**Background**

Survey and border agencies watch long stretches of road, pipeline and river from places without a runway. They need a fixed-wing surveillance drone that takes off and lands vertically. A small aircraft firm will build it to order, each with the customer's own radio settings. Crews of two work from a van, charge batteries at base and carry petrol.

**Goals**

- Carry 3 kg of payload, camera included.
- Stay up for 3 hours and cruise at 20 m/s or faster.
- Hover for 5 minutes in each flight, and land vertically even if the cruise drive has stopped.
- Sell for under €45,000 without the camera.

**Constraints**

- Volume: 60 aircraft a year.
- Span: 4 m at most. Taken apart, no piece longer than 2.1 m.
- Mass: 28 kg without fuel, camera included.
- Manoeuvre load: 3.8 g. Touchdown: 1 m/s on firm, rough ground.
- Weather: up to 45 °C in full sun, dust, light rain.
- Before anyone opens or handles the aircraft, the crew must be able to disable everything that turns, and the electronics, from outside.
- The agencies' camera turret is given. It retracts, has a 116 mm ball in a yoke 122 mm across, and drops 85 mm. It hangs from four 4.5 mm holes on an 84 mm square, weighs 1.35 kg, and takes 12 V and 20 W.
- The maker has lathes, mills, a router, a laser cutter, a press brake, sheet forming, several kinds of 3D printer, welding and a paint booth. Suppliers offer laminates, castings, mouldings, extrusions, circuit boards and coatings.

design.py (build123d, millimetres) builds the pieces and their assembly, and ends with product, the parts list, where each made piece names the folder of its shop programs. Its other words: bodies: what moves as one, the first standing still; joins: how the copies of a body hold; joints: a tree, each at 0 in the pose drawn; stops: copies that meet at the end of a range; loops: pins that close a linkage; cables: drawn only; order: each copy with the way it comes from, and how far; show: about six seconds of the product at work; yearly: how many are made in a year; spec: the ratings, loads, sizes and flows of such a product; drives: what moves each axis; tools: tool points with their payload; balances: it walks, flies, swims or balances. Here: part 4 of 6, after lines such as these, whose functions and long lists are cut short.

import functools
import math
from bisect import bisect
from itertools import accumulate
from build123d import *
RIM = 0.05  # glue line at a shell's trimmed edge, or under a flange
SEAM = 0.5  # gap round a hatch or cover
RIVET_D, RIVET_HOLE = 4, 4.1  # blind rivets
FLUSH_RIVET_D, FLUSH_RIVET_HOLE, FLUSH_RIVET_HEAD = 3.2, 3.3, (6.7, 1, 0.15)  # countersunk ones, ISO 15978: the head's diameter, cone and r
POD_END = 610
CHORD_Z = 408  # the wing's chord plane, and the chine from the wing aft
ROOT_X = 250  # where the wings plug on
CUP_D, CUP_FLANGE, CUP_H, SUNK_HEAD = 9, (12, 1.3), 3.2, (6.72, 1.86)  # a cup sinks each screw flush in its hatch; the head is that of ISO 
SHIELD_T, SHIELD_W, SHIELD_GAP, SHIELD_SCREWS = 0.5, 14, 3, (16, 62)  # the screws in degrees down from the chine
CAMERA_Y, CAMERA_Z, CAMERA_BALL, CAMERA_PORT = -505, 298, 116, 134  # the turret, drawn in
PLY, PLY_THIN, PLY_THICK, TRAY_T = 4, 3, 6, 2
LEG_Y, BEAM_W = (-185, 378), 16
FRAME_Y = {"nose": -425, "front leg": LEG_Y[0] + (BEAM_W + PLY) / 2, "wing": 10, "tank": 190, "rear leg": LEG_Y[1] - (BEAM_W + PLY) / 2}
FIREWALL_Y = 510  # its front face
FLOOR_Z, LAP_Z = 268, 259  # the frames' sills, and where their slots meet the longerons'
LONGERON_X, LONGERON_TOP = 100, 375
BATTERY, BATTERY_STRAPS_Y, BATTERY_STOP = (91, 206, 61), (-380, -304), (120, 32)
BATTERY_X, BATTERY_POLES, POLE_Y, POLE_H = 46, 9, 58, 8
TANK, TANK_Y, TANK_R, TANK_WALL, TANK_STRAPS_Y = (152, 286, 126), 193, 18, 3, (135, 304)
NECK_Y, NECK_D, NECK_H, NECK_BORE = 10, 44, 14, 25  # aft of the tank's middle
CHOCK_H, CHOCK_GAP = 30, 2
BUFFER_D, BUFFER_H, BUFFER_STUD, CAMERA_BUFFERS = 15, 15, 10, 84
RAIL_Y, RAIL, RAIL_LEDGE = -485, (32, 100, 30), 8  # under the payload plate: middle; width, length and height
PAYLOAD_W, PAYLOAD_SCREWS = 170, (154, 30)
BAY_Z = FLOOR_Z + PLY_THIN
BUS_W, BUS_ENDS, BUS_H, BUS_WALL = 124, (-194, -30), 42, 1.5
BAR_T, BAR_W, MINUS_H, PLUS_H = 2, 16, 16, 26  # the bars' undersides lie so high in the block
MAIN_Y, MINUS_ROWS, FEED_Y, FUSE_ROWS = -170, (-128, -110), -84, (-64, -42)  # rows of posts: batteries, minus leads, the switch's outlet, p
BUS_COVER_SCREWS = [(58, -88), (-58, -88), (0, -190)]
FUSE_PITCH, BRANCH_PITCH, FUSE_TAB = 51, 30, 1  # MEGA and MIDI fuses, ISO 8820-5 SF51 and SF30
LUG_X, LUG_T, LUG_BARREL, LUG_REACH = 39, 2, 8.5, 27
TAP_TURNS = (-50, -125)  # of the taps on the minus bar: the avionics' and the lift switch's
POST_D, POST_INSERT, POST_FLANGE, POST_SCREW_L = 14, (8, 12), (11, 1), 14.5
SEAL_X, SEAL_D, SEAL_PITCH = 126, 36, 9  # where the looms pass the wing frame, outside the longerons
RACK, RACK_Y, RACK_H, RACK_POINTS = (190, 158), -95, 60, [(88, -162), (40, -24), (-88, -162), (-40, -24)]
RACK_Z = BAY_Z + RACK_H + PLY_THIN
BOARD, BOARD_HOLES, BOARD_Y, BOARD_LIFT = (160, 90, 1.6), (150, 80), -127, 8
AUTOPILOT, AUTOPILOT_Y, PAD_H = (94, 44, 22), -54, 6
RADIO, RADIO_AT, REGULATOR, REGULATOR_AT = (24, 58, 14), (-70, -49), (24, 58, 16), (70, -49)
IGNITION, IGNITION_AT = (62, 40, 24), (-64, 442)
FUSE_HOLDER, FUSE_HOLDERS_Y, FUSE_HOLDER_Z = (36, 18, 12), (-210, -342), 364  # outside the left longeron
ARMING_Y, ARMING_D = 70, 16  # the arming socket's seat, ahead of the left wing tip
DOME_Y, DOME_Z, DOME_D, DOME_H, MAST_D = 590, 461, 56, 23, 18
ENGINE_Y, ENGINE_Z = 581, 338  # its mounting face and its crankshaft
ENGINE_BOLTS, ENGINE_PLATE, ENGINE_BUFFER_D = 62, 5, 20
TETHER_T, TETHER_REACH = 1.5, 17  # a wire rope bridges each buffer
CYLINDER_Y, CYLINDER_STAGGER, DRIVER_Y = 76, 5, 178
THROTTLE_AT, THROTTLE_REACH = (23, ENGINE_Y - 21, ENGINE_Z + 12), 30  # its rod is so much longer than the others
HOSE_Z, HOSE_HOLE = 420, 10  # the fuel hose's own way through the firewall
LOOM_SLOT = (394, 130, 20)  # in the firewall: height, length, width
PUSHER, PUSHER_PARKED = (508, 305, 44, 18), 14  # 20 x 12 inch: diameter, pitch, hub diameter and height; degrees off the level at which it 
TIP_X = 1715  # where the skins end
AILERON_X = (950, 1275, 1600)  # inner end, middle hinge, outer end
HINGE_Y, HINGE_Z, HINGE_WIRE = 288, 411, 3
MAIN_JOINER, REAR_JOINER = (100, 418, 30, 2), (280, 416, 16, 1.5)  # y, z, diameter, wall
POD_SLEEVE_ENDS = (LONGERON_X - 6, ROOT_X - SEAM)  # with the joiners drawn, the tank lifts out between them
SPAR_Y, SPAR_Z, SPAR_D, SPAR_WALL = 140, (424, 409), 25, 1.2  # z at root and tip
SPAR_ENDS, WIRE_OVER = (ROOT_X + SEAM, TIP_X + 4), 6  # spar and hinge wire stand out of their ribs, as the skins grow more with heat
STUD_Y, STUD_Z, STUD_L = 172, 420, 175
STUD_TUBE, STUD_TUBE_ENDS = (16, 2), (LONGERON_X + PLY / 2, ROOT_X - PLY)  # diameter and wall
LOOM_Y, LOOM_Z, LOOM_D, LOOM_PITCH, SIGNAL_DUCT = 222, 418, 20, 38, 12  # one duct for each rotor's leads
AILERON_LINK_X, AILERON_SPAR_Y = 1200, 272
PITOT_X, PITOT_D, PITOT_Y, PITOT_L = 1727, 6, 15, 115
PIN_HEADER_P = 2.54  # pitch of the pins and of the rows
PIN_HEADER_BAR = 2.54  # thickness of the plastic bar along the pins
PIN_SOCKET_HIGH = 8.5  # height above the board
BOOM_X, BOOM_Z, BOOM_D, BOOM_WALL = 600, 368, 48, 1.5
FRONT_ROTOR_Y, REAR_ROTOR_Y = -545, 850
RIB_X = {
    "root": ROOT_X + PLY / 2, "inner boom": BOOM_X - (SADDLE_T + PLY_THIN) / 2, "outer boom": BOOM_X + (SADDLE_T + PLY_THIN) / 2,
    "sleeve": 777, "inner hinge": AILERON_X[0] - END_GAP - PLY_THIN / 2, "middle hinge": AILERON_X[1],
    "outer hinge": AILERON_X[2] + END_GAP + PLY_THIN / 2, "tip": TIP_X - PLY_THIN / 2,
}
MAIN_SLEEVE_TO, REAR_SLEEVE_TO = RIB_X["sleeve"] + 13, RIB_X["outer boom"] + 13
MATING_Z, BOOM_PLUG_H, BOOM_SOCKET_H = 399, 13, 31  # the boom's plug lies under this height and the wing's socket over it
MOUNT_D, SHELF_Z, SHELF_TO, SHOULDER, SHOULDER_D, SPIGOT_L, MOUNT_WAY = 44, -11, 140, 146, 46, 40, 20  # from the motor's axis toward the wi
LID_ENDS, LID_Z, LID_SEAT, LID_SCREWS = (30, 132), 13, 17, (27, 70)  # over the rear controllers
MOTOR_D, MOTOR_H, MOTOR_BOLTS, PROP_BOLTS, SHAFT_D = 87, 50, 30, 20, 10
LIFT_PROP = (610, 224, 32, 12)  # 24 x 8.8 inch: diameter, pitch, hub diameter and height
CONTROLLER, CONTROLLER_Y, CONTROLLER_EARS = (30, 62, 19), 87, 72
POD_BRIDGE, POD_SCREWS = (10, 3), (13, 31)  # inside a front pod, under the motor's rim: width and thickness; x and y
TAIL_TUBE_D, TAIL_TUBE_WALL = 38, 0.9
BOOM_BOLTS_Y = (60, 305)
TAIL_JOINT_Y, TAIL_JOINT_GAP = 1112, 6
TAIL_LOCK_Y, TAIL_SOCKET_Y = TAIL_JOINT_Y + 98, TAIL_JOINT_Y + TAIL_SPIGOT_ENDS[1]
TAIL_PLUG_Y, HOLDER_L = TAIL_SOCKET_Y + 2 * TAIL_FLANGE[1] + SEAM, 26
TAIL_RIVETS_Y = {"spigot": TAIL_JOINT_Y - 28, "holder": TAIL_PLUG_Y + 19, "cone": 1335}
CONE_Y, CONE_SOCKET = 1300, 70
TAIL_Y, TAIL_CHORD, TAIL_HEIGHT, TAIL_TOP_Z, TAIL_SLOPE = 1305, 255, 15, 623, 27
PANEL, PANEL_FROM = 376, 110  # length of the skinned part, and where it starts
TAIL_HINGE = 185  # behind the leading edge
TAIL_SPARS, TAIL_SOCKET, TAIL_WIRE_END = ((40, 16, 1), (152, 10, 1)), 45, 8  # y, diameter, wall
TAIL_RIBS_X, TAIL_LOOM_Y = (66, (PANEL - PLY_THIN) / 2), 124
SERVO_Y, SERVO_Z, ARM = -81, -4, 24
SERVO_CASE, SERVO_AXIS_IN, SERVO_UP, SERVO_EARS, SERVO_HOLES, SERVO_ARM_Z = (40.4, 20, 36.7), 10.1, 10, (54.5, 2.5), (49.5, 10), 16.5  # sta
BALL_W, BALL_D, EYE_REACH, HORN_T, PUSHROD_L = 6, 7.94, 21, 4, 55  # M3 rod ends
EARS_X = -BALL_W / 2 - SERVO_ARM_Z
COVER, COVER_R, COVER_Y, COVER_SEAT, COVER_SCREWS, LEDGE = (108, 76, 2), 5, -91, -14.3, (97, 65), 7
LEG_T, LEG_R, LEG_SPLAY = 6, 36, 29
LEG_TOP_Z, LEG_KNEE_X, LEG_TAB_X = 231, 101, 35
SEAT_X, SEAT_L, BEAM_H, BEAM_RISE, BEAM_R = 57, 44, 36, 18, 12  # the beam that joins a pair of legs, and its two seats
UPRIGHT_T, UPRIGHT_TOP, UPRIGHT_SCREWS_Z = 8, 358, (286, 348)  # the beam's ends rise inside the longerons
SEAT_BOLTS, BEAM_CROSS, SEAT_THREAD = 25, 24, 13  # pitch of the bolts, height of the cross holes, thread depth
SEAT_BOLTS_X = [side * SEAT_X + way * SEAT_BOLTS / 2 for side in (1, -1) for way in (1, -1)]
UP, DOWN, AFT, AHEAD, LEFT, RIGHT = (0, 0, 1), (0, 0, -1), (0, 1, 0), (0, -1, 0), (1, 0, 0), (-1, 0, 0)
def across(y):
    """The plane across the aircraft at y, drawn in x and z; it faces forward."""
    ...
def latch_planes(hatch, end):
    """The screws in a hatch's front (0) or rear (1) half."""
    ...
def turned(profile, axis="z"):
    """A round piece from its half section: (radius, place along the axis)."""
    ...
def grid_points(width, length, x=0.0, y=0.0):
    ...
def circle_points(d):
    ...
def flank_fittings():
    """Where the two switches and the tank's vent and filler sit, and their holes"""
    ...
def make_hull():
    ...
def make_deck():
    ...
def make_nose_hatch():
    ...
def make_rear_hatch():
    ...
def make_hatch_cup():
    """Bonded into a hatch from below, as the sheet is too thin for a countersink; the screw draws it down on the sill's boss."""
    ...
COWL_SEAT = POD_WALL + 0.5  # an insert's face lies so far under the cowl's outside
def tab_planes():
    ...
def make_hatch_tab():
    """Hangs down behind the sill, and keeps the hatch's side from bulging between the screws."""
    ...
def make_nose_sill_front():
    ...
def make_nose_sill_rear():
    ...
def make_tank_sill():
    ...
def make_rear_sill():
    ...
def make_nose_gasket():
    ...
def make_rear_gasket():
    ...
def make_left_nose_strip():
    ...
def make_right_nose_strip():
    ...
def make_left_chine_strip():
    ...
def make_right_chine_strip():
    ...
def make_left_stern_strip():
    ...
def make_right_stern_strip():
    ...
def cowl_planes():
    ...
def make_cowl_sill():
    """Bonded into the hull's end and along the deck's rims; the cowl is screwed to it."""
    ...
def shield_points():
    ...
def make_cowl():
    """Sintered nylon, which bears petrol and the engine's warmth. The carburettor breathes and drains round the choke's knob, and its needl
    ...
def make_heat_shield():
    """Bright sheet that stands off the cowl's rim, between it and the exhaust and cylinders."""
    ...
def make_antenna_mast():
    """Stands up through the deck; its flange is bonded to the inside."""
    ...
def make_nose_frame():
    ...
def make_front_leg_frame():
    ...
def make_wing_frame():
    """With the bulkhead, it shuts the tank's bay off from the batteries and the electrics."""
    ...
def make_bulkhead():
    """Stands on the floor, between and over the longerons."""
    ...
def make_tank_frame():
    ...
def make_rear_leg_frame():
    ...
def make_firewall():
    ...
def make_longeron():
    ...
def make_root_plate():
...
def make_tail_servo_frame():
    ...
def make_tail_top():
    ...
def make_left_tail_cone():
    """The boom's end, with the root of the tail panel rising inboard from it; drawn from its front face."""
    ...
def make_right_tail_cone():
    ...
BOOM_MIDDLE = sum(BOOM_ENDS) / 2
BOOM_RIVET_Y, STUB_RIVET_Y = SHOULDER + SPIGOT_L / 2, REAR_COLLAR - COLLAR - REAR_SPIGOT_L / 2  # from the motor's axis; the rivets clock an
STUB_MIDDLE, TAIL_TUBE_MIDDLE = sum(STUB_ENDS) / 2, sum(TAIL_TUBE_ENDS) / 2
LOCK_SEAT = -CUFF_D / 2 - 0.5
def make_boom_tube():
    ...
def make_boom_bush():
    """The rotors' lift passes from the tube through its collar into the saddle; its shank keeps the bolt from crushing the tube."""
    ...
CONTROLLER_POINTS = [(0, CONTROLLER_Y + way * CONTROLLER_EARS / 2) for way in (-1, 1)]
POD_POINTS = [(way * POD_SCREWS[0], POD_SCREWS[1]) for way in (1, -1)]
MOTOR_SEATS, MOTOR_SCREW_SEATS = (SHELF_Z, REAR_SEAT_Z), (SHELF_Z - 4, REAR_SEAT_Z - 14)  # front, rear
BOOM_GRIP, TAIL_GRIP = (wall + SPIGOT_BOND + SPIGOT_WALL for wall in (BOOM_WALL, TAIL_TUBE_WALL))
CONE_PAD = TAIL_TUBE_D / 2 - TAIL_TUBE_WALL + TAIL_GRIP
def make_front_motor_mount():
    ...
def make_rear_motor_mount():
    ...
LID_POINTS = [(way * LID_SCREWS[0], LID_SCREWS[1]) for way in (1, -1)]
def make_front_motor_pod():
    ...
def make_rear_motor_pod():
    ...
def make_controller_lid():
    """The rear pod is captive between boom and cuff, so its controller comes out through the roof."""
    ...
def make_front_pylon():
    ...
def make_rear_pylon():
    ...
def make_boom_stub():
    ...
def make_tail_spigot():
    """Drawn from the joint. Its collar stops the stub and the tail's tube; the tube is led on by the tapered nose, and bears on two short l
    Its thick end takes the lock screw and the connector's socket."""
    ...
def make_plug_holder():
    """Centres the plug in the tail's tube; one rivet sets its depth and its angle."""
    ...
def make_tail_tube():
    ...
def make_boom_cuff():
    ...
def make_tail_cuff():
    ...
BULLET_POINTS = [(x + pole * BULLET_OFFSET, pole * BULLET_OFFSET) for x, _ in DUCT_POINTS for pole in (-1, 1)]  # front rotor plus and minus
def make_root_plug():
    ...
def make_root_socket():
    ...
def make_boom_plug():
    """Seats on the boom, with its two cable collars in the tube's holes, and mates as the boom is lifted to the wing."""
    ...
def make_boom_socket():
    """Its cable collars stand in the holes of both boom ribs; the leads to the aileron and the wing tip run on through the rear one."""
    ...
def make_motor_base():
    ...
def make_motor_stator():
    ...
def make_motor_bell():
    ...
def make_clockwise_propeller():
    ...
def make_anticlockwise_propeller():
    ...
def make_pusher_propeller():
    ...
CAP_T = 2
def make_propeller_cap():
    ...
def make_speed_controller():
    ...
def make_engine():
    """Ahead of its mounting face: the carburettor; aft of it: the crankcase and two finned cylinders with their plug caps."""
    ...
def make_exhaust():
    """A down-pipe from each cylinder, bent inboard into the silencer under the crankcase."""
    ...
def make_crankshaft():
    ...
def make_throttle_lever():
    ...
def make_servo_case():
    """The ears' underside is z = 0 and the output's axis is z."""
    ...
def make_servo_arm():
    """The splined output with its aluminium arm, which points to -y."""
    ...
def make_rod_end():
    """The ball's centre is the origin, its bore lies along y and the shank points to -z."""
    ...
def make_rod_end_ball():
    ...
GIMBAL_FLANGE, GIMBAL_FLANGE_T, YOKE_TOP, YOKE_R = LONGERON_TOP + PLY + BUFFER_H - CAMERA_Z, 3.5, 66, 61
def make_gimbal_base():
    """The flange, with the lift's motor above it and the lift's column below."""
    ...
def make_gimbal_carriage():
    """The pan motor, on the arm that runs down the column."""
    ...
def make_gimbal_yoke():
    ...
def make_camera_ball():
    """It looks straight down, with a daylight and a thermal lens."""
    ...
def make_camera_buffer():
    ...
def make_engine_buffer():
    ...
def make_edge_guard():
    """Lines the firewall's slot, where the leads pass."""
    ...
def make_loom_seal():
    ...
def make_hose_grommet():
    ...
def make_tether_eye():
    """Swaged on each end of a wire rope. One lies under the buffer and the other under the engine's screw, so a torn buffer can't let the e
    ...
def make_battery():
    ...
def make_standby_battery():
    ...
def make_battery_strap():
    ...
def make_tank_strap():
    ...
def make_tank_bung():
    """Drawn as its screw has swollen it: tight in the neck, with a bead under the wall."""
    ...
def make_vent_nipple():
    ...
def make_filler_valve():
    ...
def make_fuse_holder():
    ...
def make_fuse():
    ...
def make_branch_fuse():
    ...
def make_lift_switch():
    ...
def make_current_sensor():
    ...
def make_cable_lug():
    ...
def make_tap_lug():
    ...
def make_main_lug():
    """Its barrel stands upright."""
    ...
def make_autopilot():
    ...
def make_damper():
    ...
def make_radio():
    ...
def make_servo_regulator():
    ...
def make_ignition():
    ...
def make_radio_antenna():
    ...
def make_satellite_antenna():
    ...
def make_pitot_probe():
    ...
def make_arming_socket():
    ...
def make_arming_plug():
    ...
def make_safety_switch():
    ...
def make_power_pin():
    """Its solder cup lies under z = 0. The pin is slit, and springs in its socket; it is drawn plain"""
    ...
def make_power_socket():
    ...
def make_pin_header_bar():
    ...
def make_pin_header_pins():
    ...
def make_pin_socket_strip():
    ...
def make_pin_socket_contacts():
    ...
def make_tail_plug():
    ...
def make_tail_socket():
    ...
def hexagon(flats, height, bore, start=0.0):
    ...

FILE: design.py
def screw(d, length, head, key):
    """head: its half section above z = 0; key: across the flats of its socket."""
    with BuildPart() as piece:
        add(turned([(0, -length), (0.38 * d, -length), (d / 2, 0.12 * d - length), (d / 2, 0), *head, (0, head[-1][1])]))
        add(hexagon(key, head[-1][1], 0, 0.45 * head[-1][1]), mode=Mode.SUBTRACT)
    return piece.part


@functools.cache
def cap_screw(d, length):
    r = {3: 2.75, 4: 3.5, 5: 4.25}[d]
    return screw(d, length, [(r, 0), (r, 0.9 * d), (r - 0.1 * d, d)], d - 1 if d > 3 else 2.5)


@functools.cache
def button_screw(d, length):
    r, h = 0.95 * d, 0.55 * d
    return screw(d, length, [(r, 0), (r, 0.15 * h), (0.9 * r, 0.4 * h), (0.42 * r, h)], d / 2 + 0.5)


def sunk_screw(d, length):
    """Its origin is the middle of its face."""
    head, depth = SUNK_HEAD
    with BuildPart() as piece:
        add(turned([(0, -length), (0.38 * d, -length), (d / 2, 0.12 * d - length), (d / 2, -depth), (head / 2, 0), (0, 0)]))
        add(hexagon(d - 1, depth, 0, -0.8 * depth), mode=Mode.SUBTRACT)
    return piece.part


def make_tapping_screw():
    with BuildPart() as piece:
        add(turned([(0, -9.5), (0.3, -9.5), (1.45, -7.2), (1.45, 0), (2.75, 0), (2.75, 1.4), (1.8, 2.4), (0, 2.4)]))
        with Locations((0, 0, 2.4)):
            Box(2.8, 0.7, 2.4, mode=Mode.SUBTRACT)
            Box(0.7, 2.8, 2.4, mode=Mode.SUBTRACT)
    return piece.part


def ring(bore, outside, height, start=0.0):
    return turned([(bore / 2, start), (outside / 2, start), (outside / 2, start + height), (bore / 2, start + height)])


def lock_nut(d, flats, hex_height, height):
    with BuildPart() as nut:
        add(hexagon(flats, hex_height, d))
        add(ring(d, 0.94 * flats, height))
    return nut.part


def make_post_screw():
    """With its captive conical spring washer, drawn flat."""
    return screw(6, POST_SCREW_L, [(7, 0), (7, 1.5), (5, 1.5), (5, 6.9), (4.4, 7.5)], 5)


def make_post_insert():
    (d, length), (flange, thickness) = POST_INSERT, POST_FLANGE
    return turned([(3, 0), (flange / 2, 0), (flange / 2, -thickness), (d / 2, -thickness), (d / 2, -length), (3, -length)])


def blind_rivet(grip):
    """As set, with its mandrel; its bulb swells against the hollow of the tube."""
    r, back = RIVET_D / 2, -grip - 0.15
    return turned([(0, 0.5), (1.2, 0.5), (1.2, 1.7), (2.7, 1.4), (4.2, 0.6), (4.2, 0), (r, 0), (r, back), (2.9, back - 0.3), (2.9, back - 2), (r, back - RIVET_D), (0, back - RIVET_D)])


def flush_rivet(grip):
    """As set; its face is z = 0."""
    (head, cone, rim), r, back = FLUSH_RIVET_HEAD, FLUSH_RIVET_D / 2, -grip - 0.1
    return turned([(0, 0), (head / 2, 0), (head / 2, -rim), (FLUSH_RIVET_HOLE / 2, -rim - cone), (r, -rim - cone), (r, back), (2.3, back - 0.2), (2.3, back - 1.8),
                   (r, back - FLUSH_RIVET_D), (0, back - FLUSH_RIVET_D)])


def threaded_rod(d, length):
    return turned([(0, -length), (d / 2, -length), (d / 2, 0), (0, 0)])


# ---------------------------------------------------------------- places; the left copy (+x) comes first

SIDES = (1, -1)
WASHER_T, WIDE_WASHER_T = {4: 0.8, 5: 1, 10: 2}, 1


def facing(at, way):
    """A place whose z axis points that way."""
    return Plane(at, z_dir=way).location


def outboard(side):
    return Rot(0, 0, 90 - 90 * side)


def paired(x, y=0.0, z=0.0):
    return [Pos(side * x, y, z) for side in SIDES]


SILLS = {"Nose sill front": ("nose", 0), "Nose sill rear": ("nose", 1), "Tank sill": ("rear", 0), "Rear sill": ("rear", 1)}
LATCH_SILLS, LATCHES = zip(*((name, plane.location) for name, half in SILLS.items() for plane in latch_planes(*half)))
COWL_POINTS = [plane.location for plane in cowl_planes()]
LEGS = [Pos(0, y, 0) * outboard(side) for y in LEG_Y for side in SIDES]
LEG_SCREWS = [leg * facing((SEAT_X + dx, 0, LEG_TOP_Z - LEG_T), DOWN) for leg in LEGS for dx in (SEAT_BOLTS / 2, -SEAT_BOLTS / 2)]
BEAM_SCREWS = [facing((x, y + way * (BEAM_W / 2 + PLY), LEG_TOP_Z + BEAM_CROSS), (0, way, 0)) for y, way in zip(LEG_Y, (1, -1)) for x in SEAT_BOLTS_X]
UPRIGHT_SCREWS = [facing((side * (LONGERON_X + PLY / 2), y, z), (side, 0, 0)) for side in SIDES for y in LEG_Y for z in UPRIGHT_SCREWS_Z]
LUGS = [Pos(side * LUG_X, y, BAY_Z + height) * outboard(side) for rows, height in ((FUSE_ROWS, PLUS_LUG_H), (MINUS_ROWS, MINUS_LUG_H)) for y in rows for side in SIDES]
MAIN_LUGS = [Pos(x, MAIN_Y, BAY_Z + height) for x, height in MAIN_LUG_SEATS]
TAPS = [Pos(FUSE_PITCH, MAIN_Y, BAY_Z + TAP_H), *(Pos(*MINUS_POINTS[n], BAY_Z + MINUS_LUG_H + LUG_T) * Rot(0, 0, turn) for n, turn in zip((0, 2), TAP_TURNS))]
BOARD_POINTS = grid_points(*BOARD_HOLES, 0, BOARD_Y)
BOARD_Z = RACK_Z + BOARD_LIFT
BATTERY_Y, BATTERY_Z = FRAME_Y["nose"] + (PLY + BATTERY[1]) / 2, FLOOR_Z + TRAY_T
STANDBY_AT = Pos(0, sum(BATTERY_STRAPS_Y) / 2, BATTERY_Z + BATTERY[2])
BUNG = Pos(0, TANK_Y + NECK_Y, BAY_Z + TANK[2] + NECK_H)
CAMERA, BUFFER_POINTS = Pos(0, CAMERA_Y, CAMERA_Z), grid_points(CAMERA_BUFFERS, CAMERA_BUFFERS, 0, CAMERA_Y)
CAMERA_NUTS = [facing((x, y, LONGERON_TOP), DOWN) for x, y in BUFFER_POINTS]
CAMERA_SCREWS = [Pos(x, y, CAMERA_Z + GIMBAL_FLANGE + GIMBAL_FLANGE_T) for x, y in BUFFER_POINTS]
PAYLOAD_POINTS = [Pos(x, y, LONGERON_TOP) for x, y in grid_points(*PAYLOAD_SCREWS, 0, RAIL_Y)]
ENGINE, ENGINE_POINTS = Pos(0, ENGINE_Y, ENGINE_Z), grid_points(ENGINE_BOLTS, ENGINE_BOLTS, 0, ENGINE_Z)
PUSHER_Y = ENGINE_Y + DRIVER_Y + PUSHER[3]
TETHER_EYES = [[Plane((x, ENGINE_Y + y, z), x_dir=(x, 0, 0), z_dir=AFT).location for x, z in ENGINE_POINTS] for y in (-BUFFER_H - TETHER_T / 2, ENGINE_PLATE + TETHER_T / 2)]
SAFETY, MASTER, VENT, FILLER = (plane.location for plane, _ in flank_fittings())
ARMING = facing((PITOT_X, ARMING_Y, CHORD_Z), AHEAD)
RADIO_ANTENNA = Plane((-LONGERON_X - PLY / 2, -300, LONGERON_TOP - 11), x_dir=AFT, z_dir=RIGHT).location
AVIONICS_FUSES = [Plane((LONGERON_X + PLY / 2, y, FUSE_HOLDER_Z), x_dir=AFT, z_dir=LEFT).location for y in FUSE_HOLDERS_Y]
IGNITION_BOX = Pos(*IGNITION_AT, THROTTLE_AT[2] + COVER_SEAT - COVER[2])

SPAR_SLOPE = math.degrees(math.atan((SPAR_Z[0] - SPAR_Z[1]) / (TIP_X - ROOT_X)))
AILERON_HINGE = Pos(0, HINGE_Y, HINGE_Z)
STUD_SEATS = [facing((side * x, STUD_Y, STUD_Z), (side * way, 0, 0)) for side in SIDES for x, way in ((ROOT_X + PLY, 1), (ROOT_X, -1))]
WING_NUTS = [facing((side * (LONGERON_X - PLY / 2), STUD_Y, STUD_Z), (-side, 0, 0)) for side in SIDES]
ROOT_CONNECTORS = [Plane((side * ROOT_X, LOOM_Y, LOOM_Z), x_dir=AFT, z_dir=(-side, 0, 0)).location for side in SIDES]
BOOM_CONNECTORS = [Plane((side * BOOM_X, LOOM_Y, MATING_Z), x_dir=AFT, z_dir=UP).location for side in SIDES]
CONNECTORS = ROOT_CONNECTORS + BOOM_CONNECTORS
PIN_HEADERS = [at * Rot(0, 0, 90) * Pos(PIN_HEADER_P / 2, 0, -PIN_HEADER_BAR) for at in CONNECTORS]
PIN_SOCKETS = [at * Pos(0, 0, PIN_HEADER_BAR + PIN_SOCKET_HIGH) * Rot(180, 0, 0) for at in PIN_HEADERS]

ROTOR_NAMES = ("front left rotor", "front right rotor", "rear left rotor", "rear right rotor")
MOUNTS = [Pos(side * BOOM_X, y, BOOM_Z) * Rot(0, 0, turn) for y, turn in ((FRONT_ROTOR_Y, 0), (REAR_ROTOR_Y, 180)) for side in SIDES]
MOTORS = [mount * Pos(0, 0, MOTOR_SEATS[k // 2]) for k, mount in enumerate(MOUNTS)]
PROPELLERS = [motor * Pos(0, 0, MOTOR_H) * Rot(0, 0, 90) for motor in MOTORS]
BUSHES = [facing((side * BOOM_X, y, BOOM_Z + BOOM_D / 2), DOWN) for side in SIDES for y in BOOM_BOLTS_Y]
BOOM_RIVETS = [mount * facing((0, BOOM_RIVET_Y, way * BOOM_D / 2), (0, 0, way)) for mount in MOUNTS for way in SIDES]
TAIL_RIVETS = [place for mount, side in zip(MOUNTS[2:], SIDES) for place in (
    *(mount * facing((way * TAIL_TUBE_D / 2, STUB_RIVET_Y, 0), (way, 0, 0)) for way in SIDES),
    *(facing((side * BOOM_X, y, BOOM_Z + z), (0, 0, z)) for y, z in zip(TAIL_RIVETS_Y.values(), (TAIL_TUBE_D / 2, TAIL_TUBE_D / 2, -CONE_PAD))))]

PANELS = [Pos(side * BOOM_X, TAIL_Y, BOOM_Z) * Rot(0, side * TAIL_SLOPE, 0) * Pos(-side * (PANEL_FROM + PANEL / 2), 0, 0) for side in SIDES]
UNIT_NAMES = ("left aileron", "right aileron", "left ruddervator", "right ruddervator", "throttle")
HINGES = [*paired(AILERON_LINK_X, HINGE_Y, HINGE_Z), *(panel * Pos(0, TAIL_HINGE, 0) for panel in PANELS), Pos(THROTTLE_AT)]
REACHES = (0, 0, 0, 0, THROTTLE_REACH)
UNITS = [hinge * Pos(0, -reach, 0) for hinge, reach in zip(HINGES, REACHES)]
COVER_WAYS = [DOWN, DOWN, DOWN, DOWN, UP]  # the side that each cover is fitted from
COVER_POINTS = [at * facing((x, y, COVER_SEAT - COVER[2] * (way == DOWN)), way) for at, way in zip(UNITS, COVER_WAYS) for x, y in grid_points(*COVER_SCREWS, 0, COVER_Y)]
SERVO = Plane((EARS_X, SERVO_Y, SERVO_Z), x_dir=AFT, z_dir=LEFT).location
ARM_BALL, HORN_BALL = Vector(0, SERVO_Y, SERVO_Z - ARM), Vector(0, 0, -ARM)
LINKS = [(ARM_BALL, HORN_BALL + (0, reach, 0)) for reach in REACHES]
ROD_ENDS = [[at * Plane(a, x_dir=Vector(LEFT).cross(a - b), z_dir=a - b).location for a, b in (link, link[::-1])] for at, link in zip(UNITS, LINKS)]
RODS = [ends[0] * Pos(0, 0, (PUSHROD_L + reach - (a - b).length) / 2) for ends, reach, (a, b) in zip(ROD_ENDS, REACHES, LINKS)]
JAM_NUT_H = 1.5


if __name__ == "__main__":
    longeron, root_plate, loom_seal, standoff = make_longeron(), make_root_plate(), make_loom_seal(), make_engine_standoff()
    main_pod_sleeve, rear_pod_sleeve, main_nose, rear_nose = make_main_pod_sleeve(), make_rear_pod_sleeve(), make_main_joiner_nose(), make_rear_joiner_nose()
    leg, foot, leg_beam, chock, rail = make_leg(), make_foot(), make_leg_beam(), make_tank_chock(), make_payload_rail()
    ribs = {name: rib(name) for name in RIB_X}
    inner_aileron_spar, outer_aileron_spar, aileron_wire = make_inner_aileron_spar(), make_outer_aileron_spar(), make_aileron_wire()
    wing_spar, main_sleeve, rear_sleeve, stud_tube = make_wing_spar(), make_main_wing_sleeve(), make_rear_wing_sleeve(), make_stud_tube()
    main_plug, rear_plug, front_saddle, rear_saddle = make_main_sleeve_plug(), make_rear_sleeve_plug(), make_front_saddle(), make_rear_saddle()
    boom_tube, boom_bush, front_pylon, rear_pylon = make_boom_tube(), make_boom_bush(), make_front_pylon(), make_rear_pylon()
    front_mount, rear_mount, front_pod, rear_pod = make_front_motor_mount(), make_rear_motor_mount(), make_front_motor_pod(), make_rear_motor_pod()
    boom_stub, tail_spigot, tail_tube, boom_cuff, tail_cuff = make_boom_stub(), make_tail_spigot(), make_tail_tube(), make_boom_cuff(), make_tail_cuff()
    tail_upper_skin, tail_lower_skin, tail_rib, ruddervator = make_tail_upper_skin(), make_tail_lower_skin(), make_tail_rib(), make_ruddervator()
    tail_main_spar, tail_rear_spar, tail_wire, tail_servo_frame = make_tail_main_spar(), make_tail_rear_spar(), make_tail_wire(), make_tail_servo_frame()
    servo_cover, servo_case, servo_arm, rod_end, ball = make_servo_cover(), make_servo_case(), make_servo_arm(), make_rod_end(), make_rod_end_ball()
    motor_base, motor_stator, motor_bell, controller = make_motor_base(), make_motor_stator(), make_motor_bell(), make_speed_controller()
    clockwise, anticlockwise, propeller_cap = make_clockwise_propeller(), make_anticlockwise_propeller(), make_propeller_cap()
    battery, battery_strap, tank_strap, cable_lug, damper = make_battery(), make_battery_strap(), make_tank_strap(), make_cable_lug(), make_damper()
    camera_buffer, engine_buffer, root_plug, root_socket = make_camera_buffer(), make_engine_buffer(), make_root_plug(), make_root_socket()
    boom_plug, boom_socket, tail_plug, tail_socket = make_boom_plug(), make_boom_socket(), make_tail_plug(), make_tail_socket()
    plug_holder, controller_lid, boom_rivet, tail_rivet = make_plug_holder(), make_controller_lid(), flush_rivet(BOOM_GRIP), blind_rivet(TAIL_GRIP)
    main_lug, tap_lug, branch_fuse, fuse_holder = make_main_lug(), make_tap_lug(), make_branch_fuse(), make_fuse_holder()
    post_insert, post_screw, tether_eye = make_post_insert(), make_post_screw(), make_tether_eye()
    tapping_screw, pushrod, stud = make_tapping_screw(), threaded_rod(3, PUSHROD_L), threaded_rod(5, STUD_L)
    power_pin, power_socket = make_power_pin(), make_power_socket()
    header_bar, header_pins, header_strip, header_contacts = make_pin_header_bar(), make_pin_header_pins(), make_pin_socket_strip(), make_pin_socket_contacts()
    hatch_cup, hatch_tab, hatch_screw, tail_nose_strip = make_hatch_cup(), make_hatch_tab(), sunk_screw(3, 10), make_tail_nose_strip()
    washer_m4, washer_m5 = ring(4.3, 9, WASHER_T[4]), ring(5.3, 10, WASHER_T[5])
    wide_washer_m4, wide_washer_m5 = ring(4.3, 12, WIDE_WASHER_T), ring(5.3, 15, WIDE_WASHER_T)
    insert_m3, insert_m4 = ring(3, 4, 6, -6), ring(4, 5, 6, -6)
    nut_m5, jam_nut = hexagon(8, 4.7, 5), hexagon(5.5, JAM_NUT_H, 3)
    lock_nut_m3, lock_nut_m4, lock_nut_m5 = lock_nut(3, 5.5, 2.4, 4), lock_nut(4, 7, 3.2, 5), lock_nut(5, 8, 4.7, 6.2)
    rack_post, board_post = hexagon(5.5, RACK_H, 3), hexagon(5.5, BOARD_LIFT, 3)

    assembly = Compound(children=[
        Pos() * make_hull(),  # Hull-1
        Pos() * make_deck(),  # Deck-1
        Pos() * make_nose_hatch(),  # Nose hatch-1
        Pos() * make_rear_hatch(),  # Rear hatch-1
        Pos() * make_nose_sill_front(),  # Nose sill front-1
        Pos() * make_nose_sill_rear(),  # Nose sill rear-1
        Pos() * make_tank_sill(),  # Tank sill-1
        Pos() * make_rear_sill(),  # Rear sill-1
        Pos() * make_nose_gasket(),  # Nose gasket-1
        Pos() * make_rear_gasket(),  # Rear gasket-1
        *[at * Pos(0, 0, -CUP_H) * insert_m3 for at in LATCHES],  # Hatch insert
        *[at * hatch_cup for at in LATCHES],  # Hatch cup
        *[at * hatch_screw for at in LATCHES],  # Hatch screw
        *[plane.location * hatch_tab for plane in tab_planes()],  # Hatch tab
        Pos() * make_left_nose_strip(),  # Left nose strip-1
        Pos() * make_right_nose_strip(),  # Right nose strip-1
        Pos() * make_left_chine_strip(),  # Left chine strip-1
        Pos() * make_right_chine_strip(),  # Right chine strip-1
        Pos() * make_left_stern_strip(),  # Left stern strip-1
        Pos() * make_right_stern_strip(),  # Right stern strip-1
        Pos() * make_cowl_sill(),  # Cowl sill-1
        Pos() * make_cowl(),  # Cowl-1
        *[at * Pos(0, 0, -COWL_SEAT) * insert_m4 for at in COWL_POINTS],  # Cowl insert
        *[at * Pos(0, 0, RIM) * button_screw(4, 8) for at in COWL_POINTS],  # Cowl screw
        Pos(0, POD_END + SHIELD_GAP, 0) * make_heat_shield(),  # Heat shield-1
        *[facing((x, POD_END + SHIELD_GAP + SHIELD_T, z), AFT) * tapping_screw for x, z in shield_points()],  # Shield screw
        Pos() * make_antenna_mast(),  # Antenna mast-1
        Pos(0, DOME_Y, DOME_Z) * make_satellite_antenna(),  # Satellite antenna-1
        Pos(0, FRAME_Y["nose"], 0) * make_nose_frame(),  # Nose frame-1
        Pos(0, FRAME_Y["front leg"], 0) * make_front_leg_frame(),  # Front leg frame-1
        Pos(0, FRAME_Y["wing"], 0) * make_wing_frame(),  # Wing frame-1
        Pos(0, FRAME_Y["wing"], 0) * make_bulkhead(),  # Bulkhead-1
        *[Pos(side * SEAL_X, FRAME_Y["wing"], SEAL_Z) * outboard(side) * across(PLY / 2).location * loom_seal for side in SIDES],  # Loom seal
        Pos(0, FRAME_Y["tank"], 0) * make_tank_frame(),  # Tank frame-1
        Pos(0, FRAME_Y["rear leg"], 0) * make_rear_leg_frame(),  # Rear leg frame-1
        Pos(0, FIREWALL_Y, 0) * make_firewall(),  # Firewall-1
        *[at * longeron for at in paired(LONGERON_X)],  # Longeron
        *[at * root_plate for at in paired(ROOT_X - PLY / 2)],  # Root plate
        *[at * main_pod_sleeve for at in paired(sum(POD_SLEEVE_ENDS) / 2, *MAIN_JOINER[:2])],  # Main pod sleeve
        *[at * rear_pod_sleeve for at in paired(sum(POD_SLEEVE_ENDS) / 2, *REAR_JOINER[:2])],  # Rear pod sleeve
        *[at * stud_tube for at in paired(sum(STUD_TUBE_ENDS) / 2, STUD_Y, STUD_Z)],  # Stud tube
        Pos(0, 0, FLOOR_Z) * make_battery_tray(),  # Battery tray-1
        Pos(0, 0, FLOOR_Z) * make_bay_floor(),  # Bay floor-1
        *[Pos(0, TANK_Y + way * ((TANK[1] + PLY_THICK) / 2 + CHOCK_GAP), BAY_Z) * chock for way in (-1, 1)],  # Tank chock
        Pos(0, FIREWALL_Y, LOOM_SLOT[0]) * make_edge_guard(),  # Edge guard-1
        facing((0, FIREWALL_Y, HOSE_Z), AFT) * make_hose_grommet(),  # Hose grommet-1
        UNITS[4] * make_throttle_shelf(),  # Throttle shelf-1

        *[at * leg for at in LEGS],  # Leg
        *[at * Pos(FOOT_X, 0, 0) * foot for at in LEGS],  # Foot
        *[Pos(0, y, LEG_TOP_Z) * leg_beam for y in LEG_Y],  # Leg beam
        *[at * button_screw(5, 16) for at in LEG_SCREWS],  # Leg screw
        *[at * wide_washer_m4 for at in BEAM_SCREWS],  # Beam washer
        *[at * Pos(0, 0, WIDE_WASHER_T) * cap_screw(4, 20) for at in BEAM_SCREWS],  # Beam screw
        *[at * wide_washer_m5 for at in UPRIGHT_SCREWS],  # Upright washer
        *[at * Pos(0, 0, WIDE_WASHER_T) * button_screw(5, 16) for at in UPRIGHT_SCREWS],  # Upright screw

        *[at * battery for at in paired(BATTERY_X, BATTERY_Y, BATTERY_Z)],  # Battery
        STANDBY_AT * make_standby_battery(),  # Standby battery-1
        *[Pos(0, y, BATTERY_Z) * battery_strap for y in BATTERY_STRAPS_Y],  # Battery strap
        Pos(0, 0, BAY_Z) * make_bus_block(),  # Bus block-1
        Pos(0, 0, BAY_Z + MINUS_H) * make_bus_bar(),  # Bus bar-1
        Pos(0, 0, BAY_Z + PLUS_H) * make_fuse_bar(),  # Fuse bar-1
        Pos(FUSE_PITCH / 2, MAIN_Y, BAY_Z + PLUS_H) * make_fuse(),  # Fuse-1
        *[Pos(side * (LUG_X - BRANCH_PITCH / 2), y, BAY_Z + PLUS_H + BAR_T) * branch_fuse for y in FUSE_ROWS for side in SIDES],  # Branch fuse
        Pos(0, (MAIN_Y + FEED_Y) / 2, BAY_Z + PLUS_H - BAR_T) * Rot(0, 0, 90) * make_lift_switch(),  # Lift switch-1
        Pos(-LUG_X, (MAIN_Y + MINUS_ROWS[0]) / 2, BAY_Z + MINUS_H - BAR_T) * Rot(0, 0, 90) * make_current_sensor(),  # Current sensor-1
        *[Pos(x, y, BAY_Z + seat) * post_insert for x, y, seat, _ in POSTS],  # Post insert
        *[at * cable_lug for at in LUGS],  # Cable lug
        *[at * main_lug for at in MAIN_LUGS],  # Main lug
        *[at * tap_lug for at in TAPS],  # Tap lug
        *[Pos(x, y, BAY_Z + seat + stack) * post_screw for x, y, seat, stack in POSTS],  # Post screw
        Pos(0, 0, BAY_Z + BUS_H) * make_bus_cover(),  # Bus cover-1
        *[Pos(x, y, BAY_Z + BUS_H + TRAY_T) * tapping_screw for x, y in BUS_COVER_SCREWS],  # Bus cover screw
        *[at * fuse_holder for at in AVIONICS_FUSES],  # Fuse holder
        ARMING * make_arming_socket(),  # Arming socket-1
        ARMING * make_arming_plug(),  # Arming plug-1
        SAFETY * make_safety_switch(),  # Safety switch-1
        MASTER * make_safety_switch(),  # Master switch-1
        *[Pos(x, y, BAY_Z) * rack_post for x, y in RACK_POINTS],  # Rack post
        *[facing((x, y, z), way) * button_screw(3, 10) for z, way in ((FLOOR_Z, DOWN), (RACK_Z, UP)) for x, y in RACK_POINTS],  # Rack screw
        Pos(0, 0, BAY_Z + RACK_H) * make_avionics_deck(),  # Avionics deck-1
        *[Pos(x, y, RACK_Z) * board_post for x, y in BOARD_POINTS],  # Board post
        *[facing((x, y, z), way) * button_screw(3, 6) for z, way in ((RACK_Z - PLY_THIN, DOWN), (BOARD_Z + BOARD[2], UP)) for x, y in BOARD_POINTS],  # Board screw
        Pos(0, BOARD_Y, BOARD_Z) * make_power_board(),  # Power board-1
        *[Pos(x, y, RACK_Z) * damper for x, y in grid_points(AUTOPILOT[0] - 20, AUTOPILOT[1] - 16, 0, AUTOPILOT_Y)],  # Damper
        Pos(0, AUTOPILOT_Y, RACK_Z + PAD_H) * make_autopilot(),  # Autopilot-1
        Pos(*RADIO_AT, RACK_Z) * make_radio(),  # Radio-1
        RADIO_ANTENNA * make_radio_antenna(),  # Radio antenna-1
        Pos(*REGULATOR_AT, RACK_Z) * make_servo_regulator(),  # Servo regulator-1

        *[Pos(0, RAIL_Y, LONGERON_TOP) * outboard(side) * rail for side in SIDES],  # Payload rail
        *[at * insert_m4 for at in PAYLOAD_POINTS],  # Rail insert
        Pos(0, CAMERA_Y, LONGERON_TOP) * make_payload_plate(),  # Payload plate-1
        *[at * Pos(0, 0, PLY) * wide_washer_m4 for at in PAYLOAD_POINTS],  # Payload washer
        *[at * Pos(0, 0, PLY + WIDE_WASHER_T) * button_screw(4, 12) for at in PAYLOAD_POINTS],  # Payload screw
        CAMERA * make_gimbal_base(),  # Gimbal base-1
        CAMERA * make_gimbal_carriage(),  # Gimbal carriage-1
        CAMERA * make_gimbal_yoke(),  # Gimbal yoke-1
        CAMERA * make_camera_ball(),  # Camera ball-1
        *[Pos(x, y, LONGERON_TOP + PLY) * camera_buffer for x, y in BUFFER_POINTS],  # Camera buffer
        *[at * washer_m4 for at in CAMERA_NUTS + CAMERA_SCREWS],  # Camera washer
        *[at * Pos(0, 0, WASHER_T[4]) * lock_nut_m4 for at in CAMERA_NUTS],  # Camera nut
        *[at * Pos(0, 0, WASHER_T[4]) * button_screw(4, 8) for at in CAMERA_SCREWS],  # Camera screw

        Pos(0, TANK_Y, BAY_Z) * make_fuel_tank(),  # Fuel tank-1
        BUNG * make_tank_bung(),  # Tank bung-1
        VENT * make_vent_nipple(),  # Vent nipple-1
        FILLER * make_filler_valve(),  # Filler valve-1
        *[Pos(0, y, BAY_Z) * tank_strap for y in TANK_STRAPS_Y],  # Tank strap
        IGNITION_BOX * make_ignition(),  # Ignition-1
        *[facing((x, FIREWALL_Y + PLY_THICK, z), AFT) * standoff for x, z in ENGINE_POINTS],  # Engine standoff
        *[facing((x, FIREWALL_Y, z), AHEAD) * wide_washer_m5 for x, z in ENGINE_POINTS],  # Standoff washer
        *[facing((x, FIREWALL_Y - WIDE_WASHER_T, z), AHEAD) * cap_screw(5, 16) for x, z in ENGINE_POINTS],  # Standoff screw
        *[facing((x, ENGINE_Y - BUFFER_H, z), AFT) * engine_buffer for x, z in ENGINE_POINTS],  # Engine buffer
        *[at * tether_eye for eyes in TETHER_EYES for at in eyes],  # Tether eye
        *[facing((x, ENGINE_Y + ENGINE_PLATE + TETHER_T, z), AFT) * cap_screw(5, 12) for x, z in ENGINE_POINTS],  # Engine screw
        ENGINE * make_engine(),  # Engine-1
        ENGINE * make_exhaust(),  # Exhaust-1
        ENGINE * make_crankshaft(),  # Crankshaft-1
        HINGES[4] * make_throttle_lever(),  # Throttle lever-1
        Plane((0, PUSHER_Y, ENGINE_Z), x_dir=LEFT, z_dir=AHEAD).location * Rot(0, 0, -PUSHER_PARKED) * make_pusher_propeller(),  # Pusher propeller-1
        facing((0, PUSHER_Y, ENGINE_Z), AFT) * ring(10.5, 20, WASHER_T[10]),  # Pusher washer-1
        facing((0, PUSHER_Y + WASHER_T[10], ENGINE_Z), AFT) * lock_nut(10, 16, 8.4, 11.4),  # Pusher nut-1

        Pos(0, *MAIN_JOINER[:2]) * make_main_joiner(),  # Main joiner-1
        Pos(0, *REAR_JOINER[:2]) * make_rear_joiner(),  # Rear joiner-1
        *[facing((side * (MAIN_SLEEVE_TO - JOINER_SHORT), *MAIN_JOINER[:2]), (side, 0, 0)) * main_nose for side in SIDES],  # Main joiner nose

        *[facing((side * (REAR_SLEEVE_TO - JOINER_SHORT), *REAR_JOINER[:2]), (side, 0, 0)) * rear_nose for side in SIDES],  # Rear joiner nose
        Pos() * make_left_upper_skin(),  # Left upper skin-1
        Pos() * make_left_lower_skin(),  # Left lower skin-1
        Pos() * make_right_upper_skin(),  # Right upper skin-1
        Pos() * make_right_lower_skin(),  # Right lower skin-1
        Pos() * make_left_wing_tip(),  # Left wing tip-1
        Pos() * make_right_wing_tip(),  # Right wing tip-1
        Pos(-PITOT_X, PITOT_Y, CHORD_Z) * make_pitot_probe(),  # Pitot probe-1
        *[at * ribs["root"] for at in paired(RIB_X["root"])],  # Root rib
        *[at * ribs["inner boom"] for at in paired(RIB_X["inner boom"])],  # Inner boom rib
        *[at * ribs["outer boom"] for at in paired(RIB_X["outer boom"])],  # Outer boom rib
        *[at * ribs["sleeve"] for at in paired(RIB_X["sleeve"])],  # Sleeve rib
        *[at * ribs["inner hinge"] for at in paired(RIB_X["inner hinge"])],  # Inner hinge rib
        *[at * ribs["middle hinge"] for at in paired(RIB_X["middle hinge"])],  # Middle hinge rib
        *[at * ribs["outer hinge"] for at in paired(RIB_X["outer hinge"])],  # Outer hinge rib
        *[at * ribs["tip"] for at in paired(RIB_X["tip"])],  # Tip rib
        Pos() * make_left_root_core(),  # Left root core-1
        Pos() * make_left_boom_core(),  # Left boom core-1
        Pos() * make_left_sleeve_core(),  # Left sleeve core-1
        Pos() * make_left_servo_core(),  # Left servo core-1
        Pos() * make_left_aileron_core(),  # Left aileron core-1
        Pos() * make_left_tip_core(),  # Left tip core-1
        Pos() * make_right_root_core(),  # Right root core-1
        Pos() * make_right_boom_core(),  # Right boom core-1
        Pos() * make_right_sleeve_core(),  # Right sleeve core-1
        Pos() * make_right_servo_core(),  # Right servo core-1
        Pos() * make_right_aileron_core(),  # Right aileron core-1
        Pos() * make_right_tip_core(),  # Right tip core-1
        *[Pos(0, AILERON_SPAR_Y, 0) * outboard(side) * inner_aileron_spar for side in SIDES],  # Inner aileron spar
        *[Pos(0, AILERON_SPAR_Y, 0) * outboard(side) * outer_aileron_spar for side in SIDES],  # Outer aileron spar
        *[Pos(side * sum(SPAR_ENDS) / 2, SPAR_Y, spar_z(sum(SPAR_ENDS) / 2)) * Rot(0, side * SPAR_SLOPE, 0) * wing_spar for side in SIDES],  # Wing spar
        *[at * main_sleeve for at in paired((ROOT_X + SEAM + MAIN_SLEEVE_TO) / 2, *MAIN_JOINER[:2])],  # Main wing sleeve
        *[at * rear_sleeve for at in paired((ROOT_X + SEAM + REAR_SLEEVE_TO) / 2, *REAR_JOINER[:2])],  # Rear wing sleeve
        *[facing((side * MAIN_SLEEVE_TO, *MAIN_JOINER[:2]), (side, 0, 0)) * main_plug for side in SIDES],  # Main sleeve plug
        *[facing((side * REAR_SLEEVE_TO, *REAR_JOINER[:2]), (side, 0, 0)) * rear_plug for side in SIDES],  # Rear sleeve plug
        *[at * front_saddle for at in paired(BOOM_X)],  # Front saddle
        *[at * rear_saddle for at in paired(BOOM_X)],  # Rear saddle
        *[at * hoist_seat().location * button_screw(5, 8) for at in paired(BOOM_X)],  # Hoist screw
        *[at * Pos(0, 0, 8) * stud for at in STUD_SEATS[::2]],  # Wing stud
        *[at * washer_m5 for at in STUD_SEATS[1::2]],  # Stud washer
        *[at * wide_washer_m5 for at in STUD_SEATS[::2] + WING_NUTS],  # Wing washer
        *[at * Pos(0, 0, WASHER_T[5]) * nut_m5 for at in STUD_SEATS],  # Stud nut
        *[at * Pos(0, 0, WASHER_T[5]) * lock_nut_m5 for at in WING_NUTS],  # Wing lock nut
        *[at * root_plug for at in ROOT_CONNECTORS],  # Root plug
        *[at * root_socket for at in ROOT_CONNECTORS],  # Root socket
        *[at * boom_socket for at in BOOM_CONNECTORS],  # Boom socket
        *[at * Pos(x, y) * power_pin for at in CONNECTORS for x, y in BULLET_POINTS],  # Power pin
        *[at * Pos(x, y) * power_socket for at in CONNECTORS for x, y in BULLET_POINTS],  # Power socket
        *[at * header_bar for at in PIN_HEADERS],  # Pin header bar
        *[at * header_pins for at in PIN_HEADERS],  # Pin header pins
        *[at * header_strip for at in PIN_SOCKETS],  # Pin header strip
        *[at * header_contacts for at in PIN_SOCKETS],  # Pin header contacts
        AILERON_HINGE * make_left_inner_aileron(),  # Left inner aileron-1
        AILERON_HINGE * make_left_outer_aileron(),  # Left outer aileron-1
        AILERON_HINGE * make_right_inner_aileron(),  # Right inner aileron-1
        AILERON_HINGE * make_right_outer_aileron(),  # Right outer aileron-1
        *[at * aileron_wire for at in paired(AILERON_X[1], HINGE_Y, HINGE_Z)],  # Aileron wire
        UNITS[0] * make_left_servo_frame(),  # Left servo frame-1
        UNITS[1] * make_right_servo_frame(),  # Right servo frame-1

        *[at * servo_cover for at in UNITS],  # Servo cover
        *[at * tapping_screw for at in COVER_POINTS],  # Cover screw
        *[at * SERVO * servo_case for at in UNITS],  # Servo
        *[at * SERVO * servo_arm for at in UNITS],  # Servo arm
        *[at * facing((EARS_X + SERVO_EARS[1], y, z), LEFT) * tapping_screw for at in UNITS for y, z in SERVO_SCREW_POINTS],  # Servo screw
        *[end * rod_end for ends in ROD_ENDS for end in ends],  # Rod end
        *[end * ball for ends in ROD_ENDS for end in ends],  # Rod end ball
        *[at * pushrod for at in RODS[:4]],  # Pushrod
        RODS[4] * threaded_rod(3, PUSHROD_L + THROTTLE_REACH),  # Throttle rod-1
        *[end * Pos(0, 0, -EYE_REACH - JAM_NUT_H) * jam_nut for ends in ROD_ENDS for end in ends],  # Jam nut
        *[at * facing(ARM_BALL + (BALL_W / 2, 0, 0), LEFT) * button_screw(3, 10) for at in UNITS],  # Arm screw
        *[at * facing(HORN_BALL + (BALL_W / 2, 0, 0), LEFT) * button_screw(3, 16) for at in HINGES],  # Horn screw
        *[at * facing(HORN_BALL - (BALL_W / 2 + HORN_T, 0, 0), RIGHT) * lock_nut_m3 for at in HINGES],  # Horn nut

        *[at * boom_tube for at in paired(BOOM_X, BOOM_MIDDLE, BOOM_Z)],  # Boom tube
        *[at * front_pylon for at in paired(BOOM_X)],  # Front pylon
        *[at * rear_pylon for at in paired(BOOM_X)],  # Rear pylon
        *[at * boom_bush for at in BUSHES],  # Boom bush
        *[at * Pos(0, 0, BOOM_D) * wide_washer_m5 for at in BUSHES],  # Boom washer
        *[at * Pos(0, 0, BOOM_D + WIDE_WASHER_T) * cap_screw(5, 75) for at in BUSHES],  # Boom bolt
        *[at * boom_plug for at in BOOM_CONNECTORS],  # Boom plug
        *[at * front_mount for at in MOUNTS[:2]],  # Front motor mount
        *[at * rear_mount for at in MOUNTS[2:]],  # Rear motor mount
        *[at * front_pod for at in MOUNTS[:2]],  # Front motor pod
        *[at * rear_pod for at in MOUNTS[2:]],  # Rear motor pod
        *[at * controller_lid for at in MOUNTS[2:]],  # Controller lid
        *[at * Pos(x, y, LID_SEAT) * tapping_screw for at in MOUNTS[2:] for x, y in LID_POINTS],  # Lid screw
        *[at * boom_rivet for at in BOOM_RIVETS],  # Boom rivet
        *[at * tail_rivet for at in TAIL_RIVETS],  # Tail rivet
        *[at * Pos(x, y, SHELF_Z + POD_BRIDGE[1]) * button_screw(3, 10) for at in MOUNTS[:2] for x, y in POD_POINTS],  # Pod screw
        *[at * Pos(0, CONTROLLER_Y, SHELF_Z) * controller for at in MOUNTS],  # Speed controller
        *[at * Pos(x, y, SHELF_Z + 2) * button_screw(3, 10) for at in MOUNTS for x, y in CONTROLLER_POINTS],  # Controller screw
        *[at * motor_base for at in MOTORS],  # Motor base
        *[at * motor_stator for at in MOTORS],  # Motor stator
        *[at * motor_bell for at in MOTORS],  # Motor bell
        *[at * facing((x, y, MOTOR_SCREW_SEATS[0]), DOWN) * cap_screw(4, 10) for at in MOUNTS[:2] for x, y in circle_points(MOTOR_BOLTS)],  # Motor screw
        *[at * facing((x, y, MOTOR_SCREW_SEATS[1]), DOWN) * cap_screw(4, 20) for at in MOUNTS[2:] for x, y in circle_points(MOTOR_BOLTS)],  # Rear motor screw
        *[PROPELLERS[k] * clockwise for k in (0, 3)],  # Clockwise propeller
        *[PROPELLERS[k] * anticlockwise for k in (1, 2)],  # Anticlockwise propeller
        *[at * Pos(0, 0, LIFT_PROP[3]) * propeller_cap for at in PROPELLERS],  # Propeller cap
        *[at * Pos(x, y, LIFT_PROP[3] + CAP_T) * button_screw(3, 20) for at in PROPELLERS for x, y in circle_points(PROP_BOLTS)],  # Propeller screw
        *[at * boom_stub for at in paired(BOOM_X, STUB_MIDDLE, BOOM_Z)],  # Boom stub
        *[at * tail_spigot for at in paired(BOOM_X, TAIL_JOINT_Y, BOOM_Z)],  # Tail spigot
        *[at * tail_socket for at in paired(BOOM_X, TAIL_SOCKET_Y, BOOM_Z)],  # Tail socket
        *[at * boom_cuff for at in paired(BOOM_X, TAIL_JOINT_Y, BOOM_Z)],  # Boom cuff

        *[at * tail_cuff for at in paired(BOOM_X, TAIL_JOINT_Y, BOOM_Z)],  # Tail cuff
        *[at * tail_tube for at in paired(BOOM_X, TAIL_TUBE_MIDDLE, BOOM_Z)],  # Tail tube
        *[facing((side * BOOM_X, TAIL_LOCK_Y, BOOM_Z + LOCK_SEAT), DOWN) * button_screw(4, 10) for side in SIDES],  # Tail lock screw
        *[at * plug_holder for at in paired(BOOM_X, TAIL_PLUG_Y, BOOM_Z)],  # Plug holder
        *[at * tail_plug for at in paired(BOOM_X, TAIL_PLUG_Y, BOOM_Z)],  # Tail plug
        Pos(BOOM_X, CONE_Y, BOOM_Z) * make_left_tail_cone(),  # Left tail cone-1
        Pos(-BOOM_X, CONE_Y, BOOM_Z) * make_right_tail_cone(),  # Right tail cone-1
        Pos(0, TAIL_Y, TAIL_TOP_Z) * make_tail_top(),  # Tail top-1
        *[at * tail_upper_skin for at in PANELS],  # Tail upper skin
        *[at * Rot(0, 180, 0) * tail_lower_skin for at in PANELS],  # Tail lower skin
        *[at * tail_nose_strip for at in PANELS],  # Tail nose strip
        *[at * Pos(side * x, 0, 0) * tail_rib for at in PANELS for x in TAIL_RIBS_X for side in SIDES],  # Tail rib
        *[at * Pos(0, TAIL_SPARS[0][0], 0) * tail_main_spar for at in PANELS],  # Tail main spar
        *[at * Pos(0, TAIL_SPARS[1][0], 0) * tail_rear_spar for at in PANELS],  # Tail rear spar
        *[at * tail_wire for at in UNITS[2:4]],  # Tail wire
        *[at * ruddervator for at in UNITS[2:4]],  # Ruddervator
        *[at * tail_servo_frame for at in UNITS[2:4]],  # Tail servo frame
    ])


# ---------------------------------------------------------------- product

def copies(name, *numbers):
    return [f"{name}-{n}" for n in numbers]


def run_of(name, each, k=0):
    """The k-th set of so many copies."""
    return copies(name, *range(k * each + 1, (k + 1) * each + 1))


def first(*names):
    return [f"{name}-1" for name in names]


def made(material, finish, *names, **words):
    return {name: {"folder": name.lower().replace(" ", "_"), "material": material, "finish": finish, **words} for name in names}


def unit(name, material, finish, grams, *threads):
    return {"bought": name, "material": material, "finish": finish, "grams": grams, **({"threads": list(threads)} if threads else {})}


def thread(d, start, end, male=False):
    return {"male": male, "d": d, "pitch": {**PITCH, 10: 1.5}[d], "from": list(start), "to": list(end)}


def standoff_unit(length, grams):
    return unit(f"hexagon standoff M3 x {length}, female-female, 5.5 across flats, aluminium", "aluminium", "aluminium", grams, thread(3, (0, 0, 0), (0, 0, length)))


def spot(place, point=(0, 0, 0)):
    return [round(v, 3) for v in (place * Pos(point)).position]


def heading(place, way):
    return [round(v, 5) for v in (place * Pos(way)).position - place.position]


def glued(base, *others):
    return [[other, base, "glue"] for other in others]


def put(names, way=None, travel=30, place=Pos()):
    return {"put": [names] if isinstance(names, str) else names, **({"from": heading(place, way), "travel": travel} if way else {})}


def group(name, steps, way, travel, place=Pos()):
    return [{"group": name, "steps": steps}, put(f"@{name}", way, travel, place)]


def cable(d, colour, *corners):
    """A run from corner to corner, each rounded to over three diameters."""
    corners = [Vector(c) for c in corners]
    ways = [(b - a).normalized() for a, b in zip(corners, corners[1:])]
    through = [(corners[0], ways[0])]
    for corner, before, after in zip(corners[1:], ways, ways[1:]):
        setback = max(3.3 * d * math.tan(math.radians(before.get_angle(after) / 2)), 3)
        through += [(corner - before * setback, before), (corner + after * setback, after)]
    through.append((corners[-1], ways[-1]))
    return {"d": d, "finish": colour if "steel" in colour else f"{colour} rubber", "through": [["airframe", [round(v, 1) for v in p], [round(v, 3) for v in way]] for p, way in through]}


WHITE, BLACK = "#eef1f2 paint", "#1c1e22 plastic"
RIB_NAMES = [f"{name.capitalize()} rib" for name in RIB_X]
FRAME_NAMES = [f"{name.capitalize()} frame" for name in FRAME_Y]
HANDS = ("Left", "Right")
CORE_NAMES = {hand: [f"{hand} {name} core" for name in CORES] for hand in HANDS}
STRIPS = ("Left nose strip", "Right nose strip", "Left chine strip", "Right chine strip", "Left stern strip", "Right stern strip", "Cowl sill")
ENGINE_NAME = "two-stroke petrol motor, 60 cc boxer twin, 4 kW, with pumping carburettor, choke and exhaust"
MOTOR_NAME = "brushless outrunner motor 87 mm, 170 rpm/V, 44 V, 3 kW, with parking sensor"
SERVO_NAME = "digital servo 40 x 20 mm, metal gears, 7.4 V, 3.2 N m, with aluminium arm"
GIMBAL_NAME = "retracting two-axis camera gimbal, daylight and thermal, brushless motors, lift actuator and slip ring, 12 V 20 W"
ROD_END_NAME = "female rod end M3, right-hand, bore 3, 2.4 kN"
ARMING_NAME = "sealed 16 mm arming connector with shorting plug, 60 V 5 A"
HEADER_NAME, HEADER_SOCKET_NAME = "pin header 2x8, 2.54 mm pitch, straight", "socket strip for a 2x8 pin header, 2.54 mm pitch, sprung contacts, 3 A"
TAIL_CONNECTOR_NAME = "blind-mate tail connector, keyed, floating contacts, 3 x 5 A"

PIECES = {
    **made("ASA", WHITE, "Hull", "Deck", "Nose hatch", "Rear hatch", "Tail upper skin", "Tail lower skin",
           *(f"{hand} {half} skin" for hand in HANDS for half in ("upper", "lower"))),
    **made("plywood", "birch", *FRAME_NAMES, *RIB_NAMES, "Bulkhead", "Firewall", "Longeron", "Root plate", "Bay floor", "Payload plate", "Throttle shelf", "Avionics deck",
           "Tank chock", "Inner aileron spar", "Outer aileron spar", "Tail rib"),
    **made("foam", "#d9cfa6 plastic", *CORE_NAMES["Left"], *CORE_NAMES["Right"]),
    **made("PC", "clear", "Battery tray", "Bus cover"),
    **made("PA12", WHITE, "Ruddervator", "Servo cover", "Tail top", "Front motor pod", "Rear motor pod", "Controller lid", "Front pylon", "Rear pylon", "Cowl", "Hatch cup",
           *(f"{hand} {name}" for hand in HANDS for name in ("wing tip", "inner aileron", "outer aileron", "tail cone"))),
    **made("PA12", "white plastic", *SILLS, *STRIPS, "Left servo frame", "Right servo frame", "Tail servo frame",
           "Main sleeve plug", "Rear sleeve plug", "Main joiner nose", "Rear joiner nose", "Payload rail", "Plug holder", "Hatch tab", "Tail nose strip"),
    **made("PA12", BLACK, "Antenna mast", "Bus block", "Boom cuff", "Tail cuff", "Root plug", "Root socket", "Boom plug", "Boom socket"),
    **made("aluminium 7075-T6", "aluminium", "Main joiner", "Rear joiner", "Wing spar", "Front motor mount", "Rear motor mount"),
    **made("aluminium 7075-T6", WHITE, "Leg"),
    **made("aluminium 6061-T6", "aluminium", "Main pod sleeve", "Rear pod sleeve", "Main wing sleeve", "Rear wing sleeve", "Tail main spar", "Tail rear spar",
           "Tail spigot", "Front saddle", "Rear saddle", "Leg beam", "Boom bush", "Engine standoff", "Propeller cap"),
    **made("aluminium 6061-T6", WHITE, "Boom tube", "Boom stub", "Tail tube"),
    **made("aluminium 5052-H32", "aluminium", "Heat shield"),
    **made("stainless steel 304", "stainless steel", "Aileron wire", "Tail wire"),
    **made("rubber", "black rubber", "Foot"),
    **made("copper", "tin", "Bus bar", "Fuse bar"),
    **made("HDPE", "#e4e2d4 plastic", "Fuel tank"),
    **made("FR4", "green", "Power board"),
    **made("aluminium 6061-T6", "aluminium", "Stud tube"),
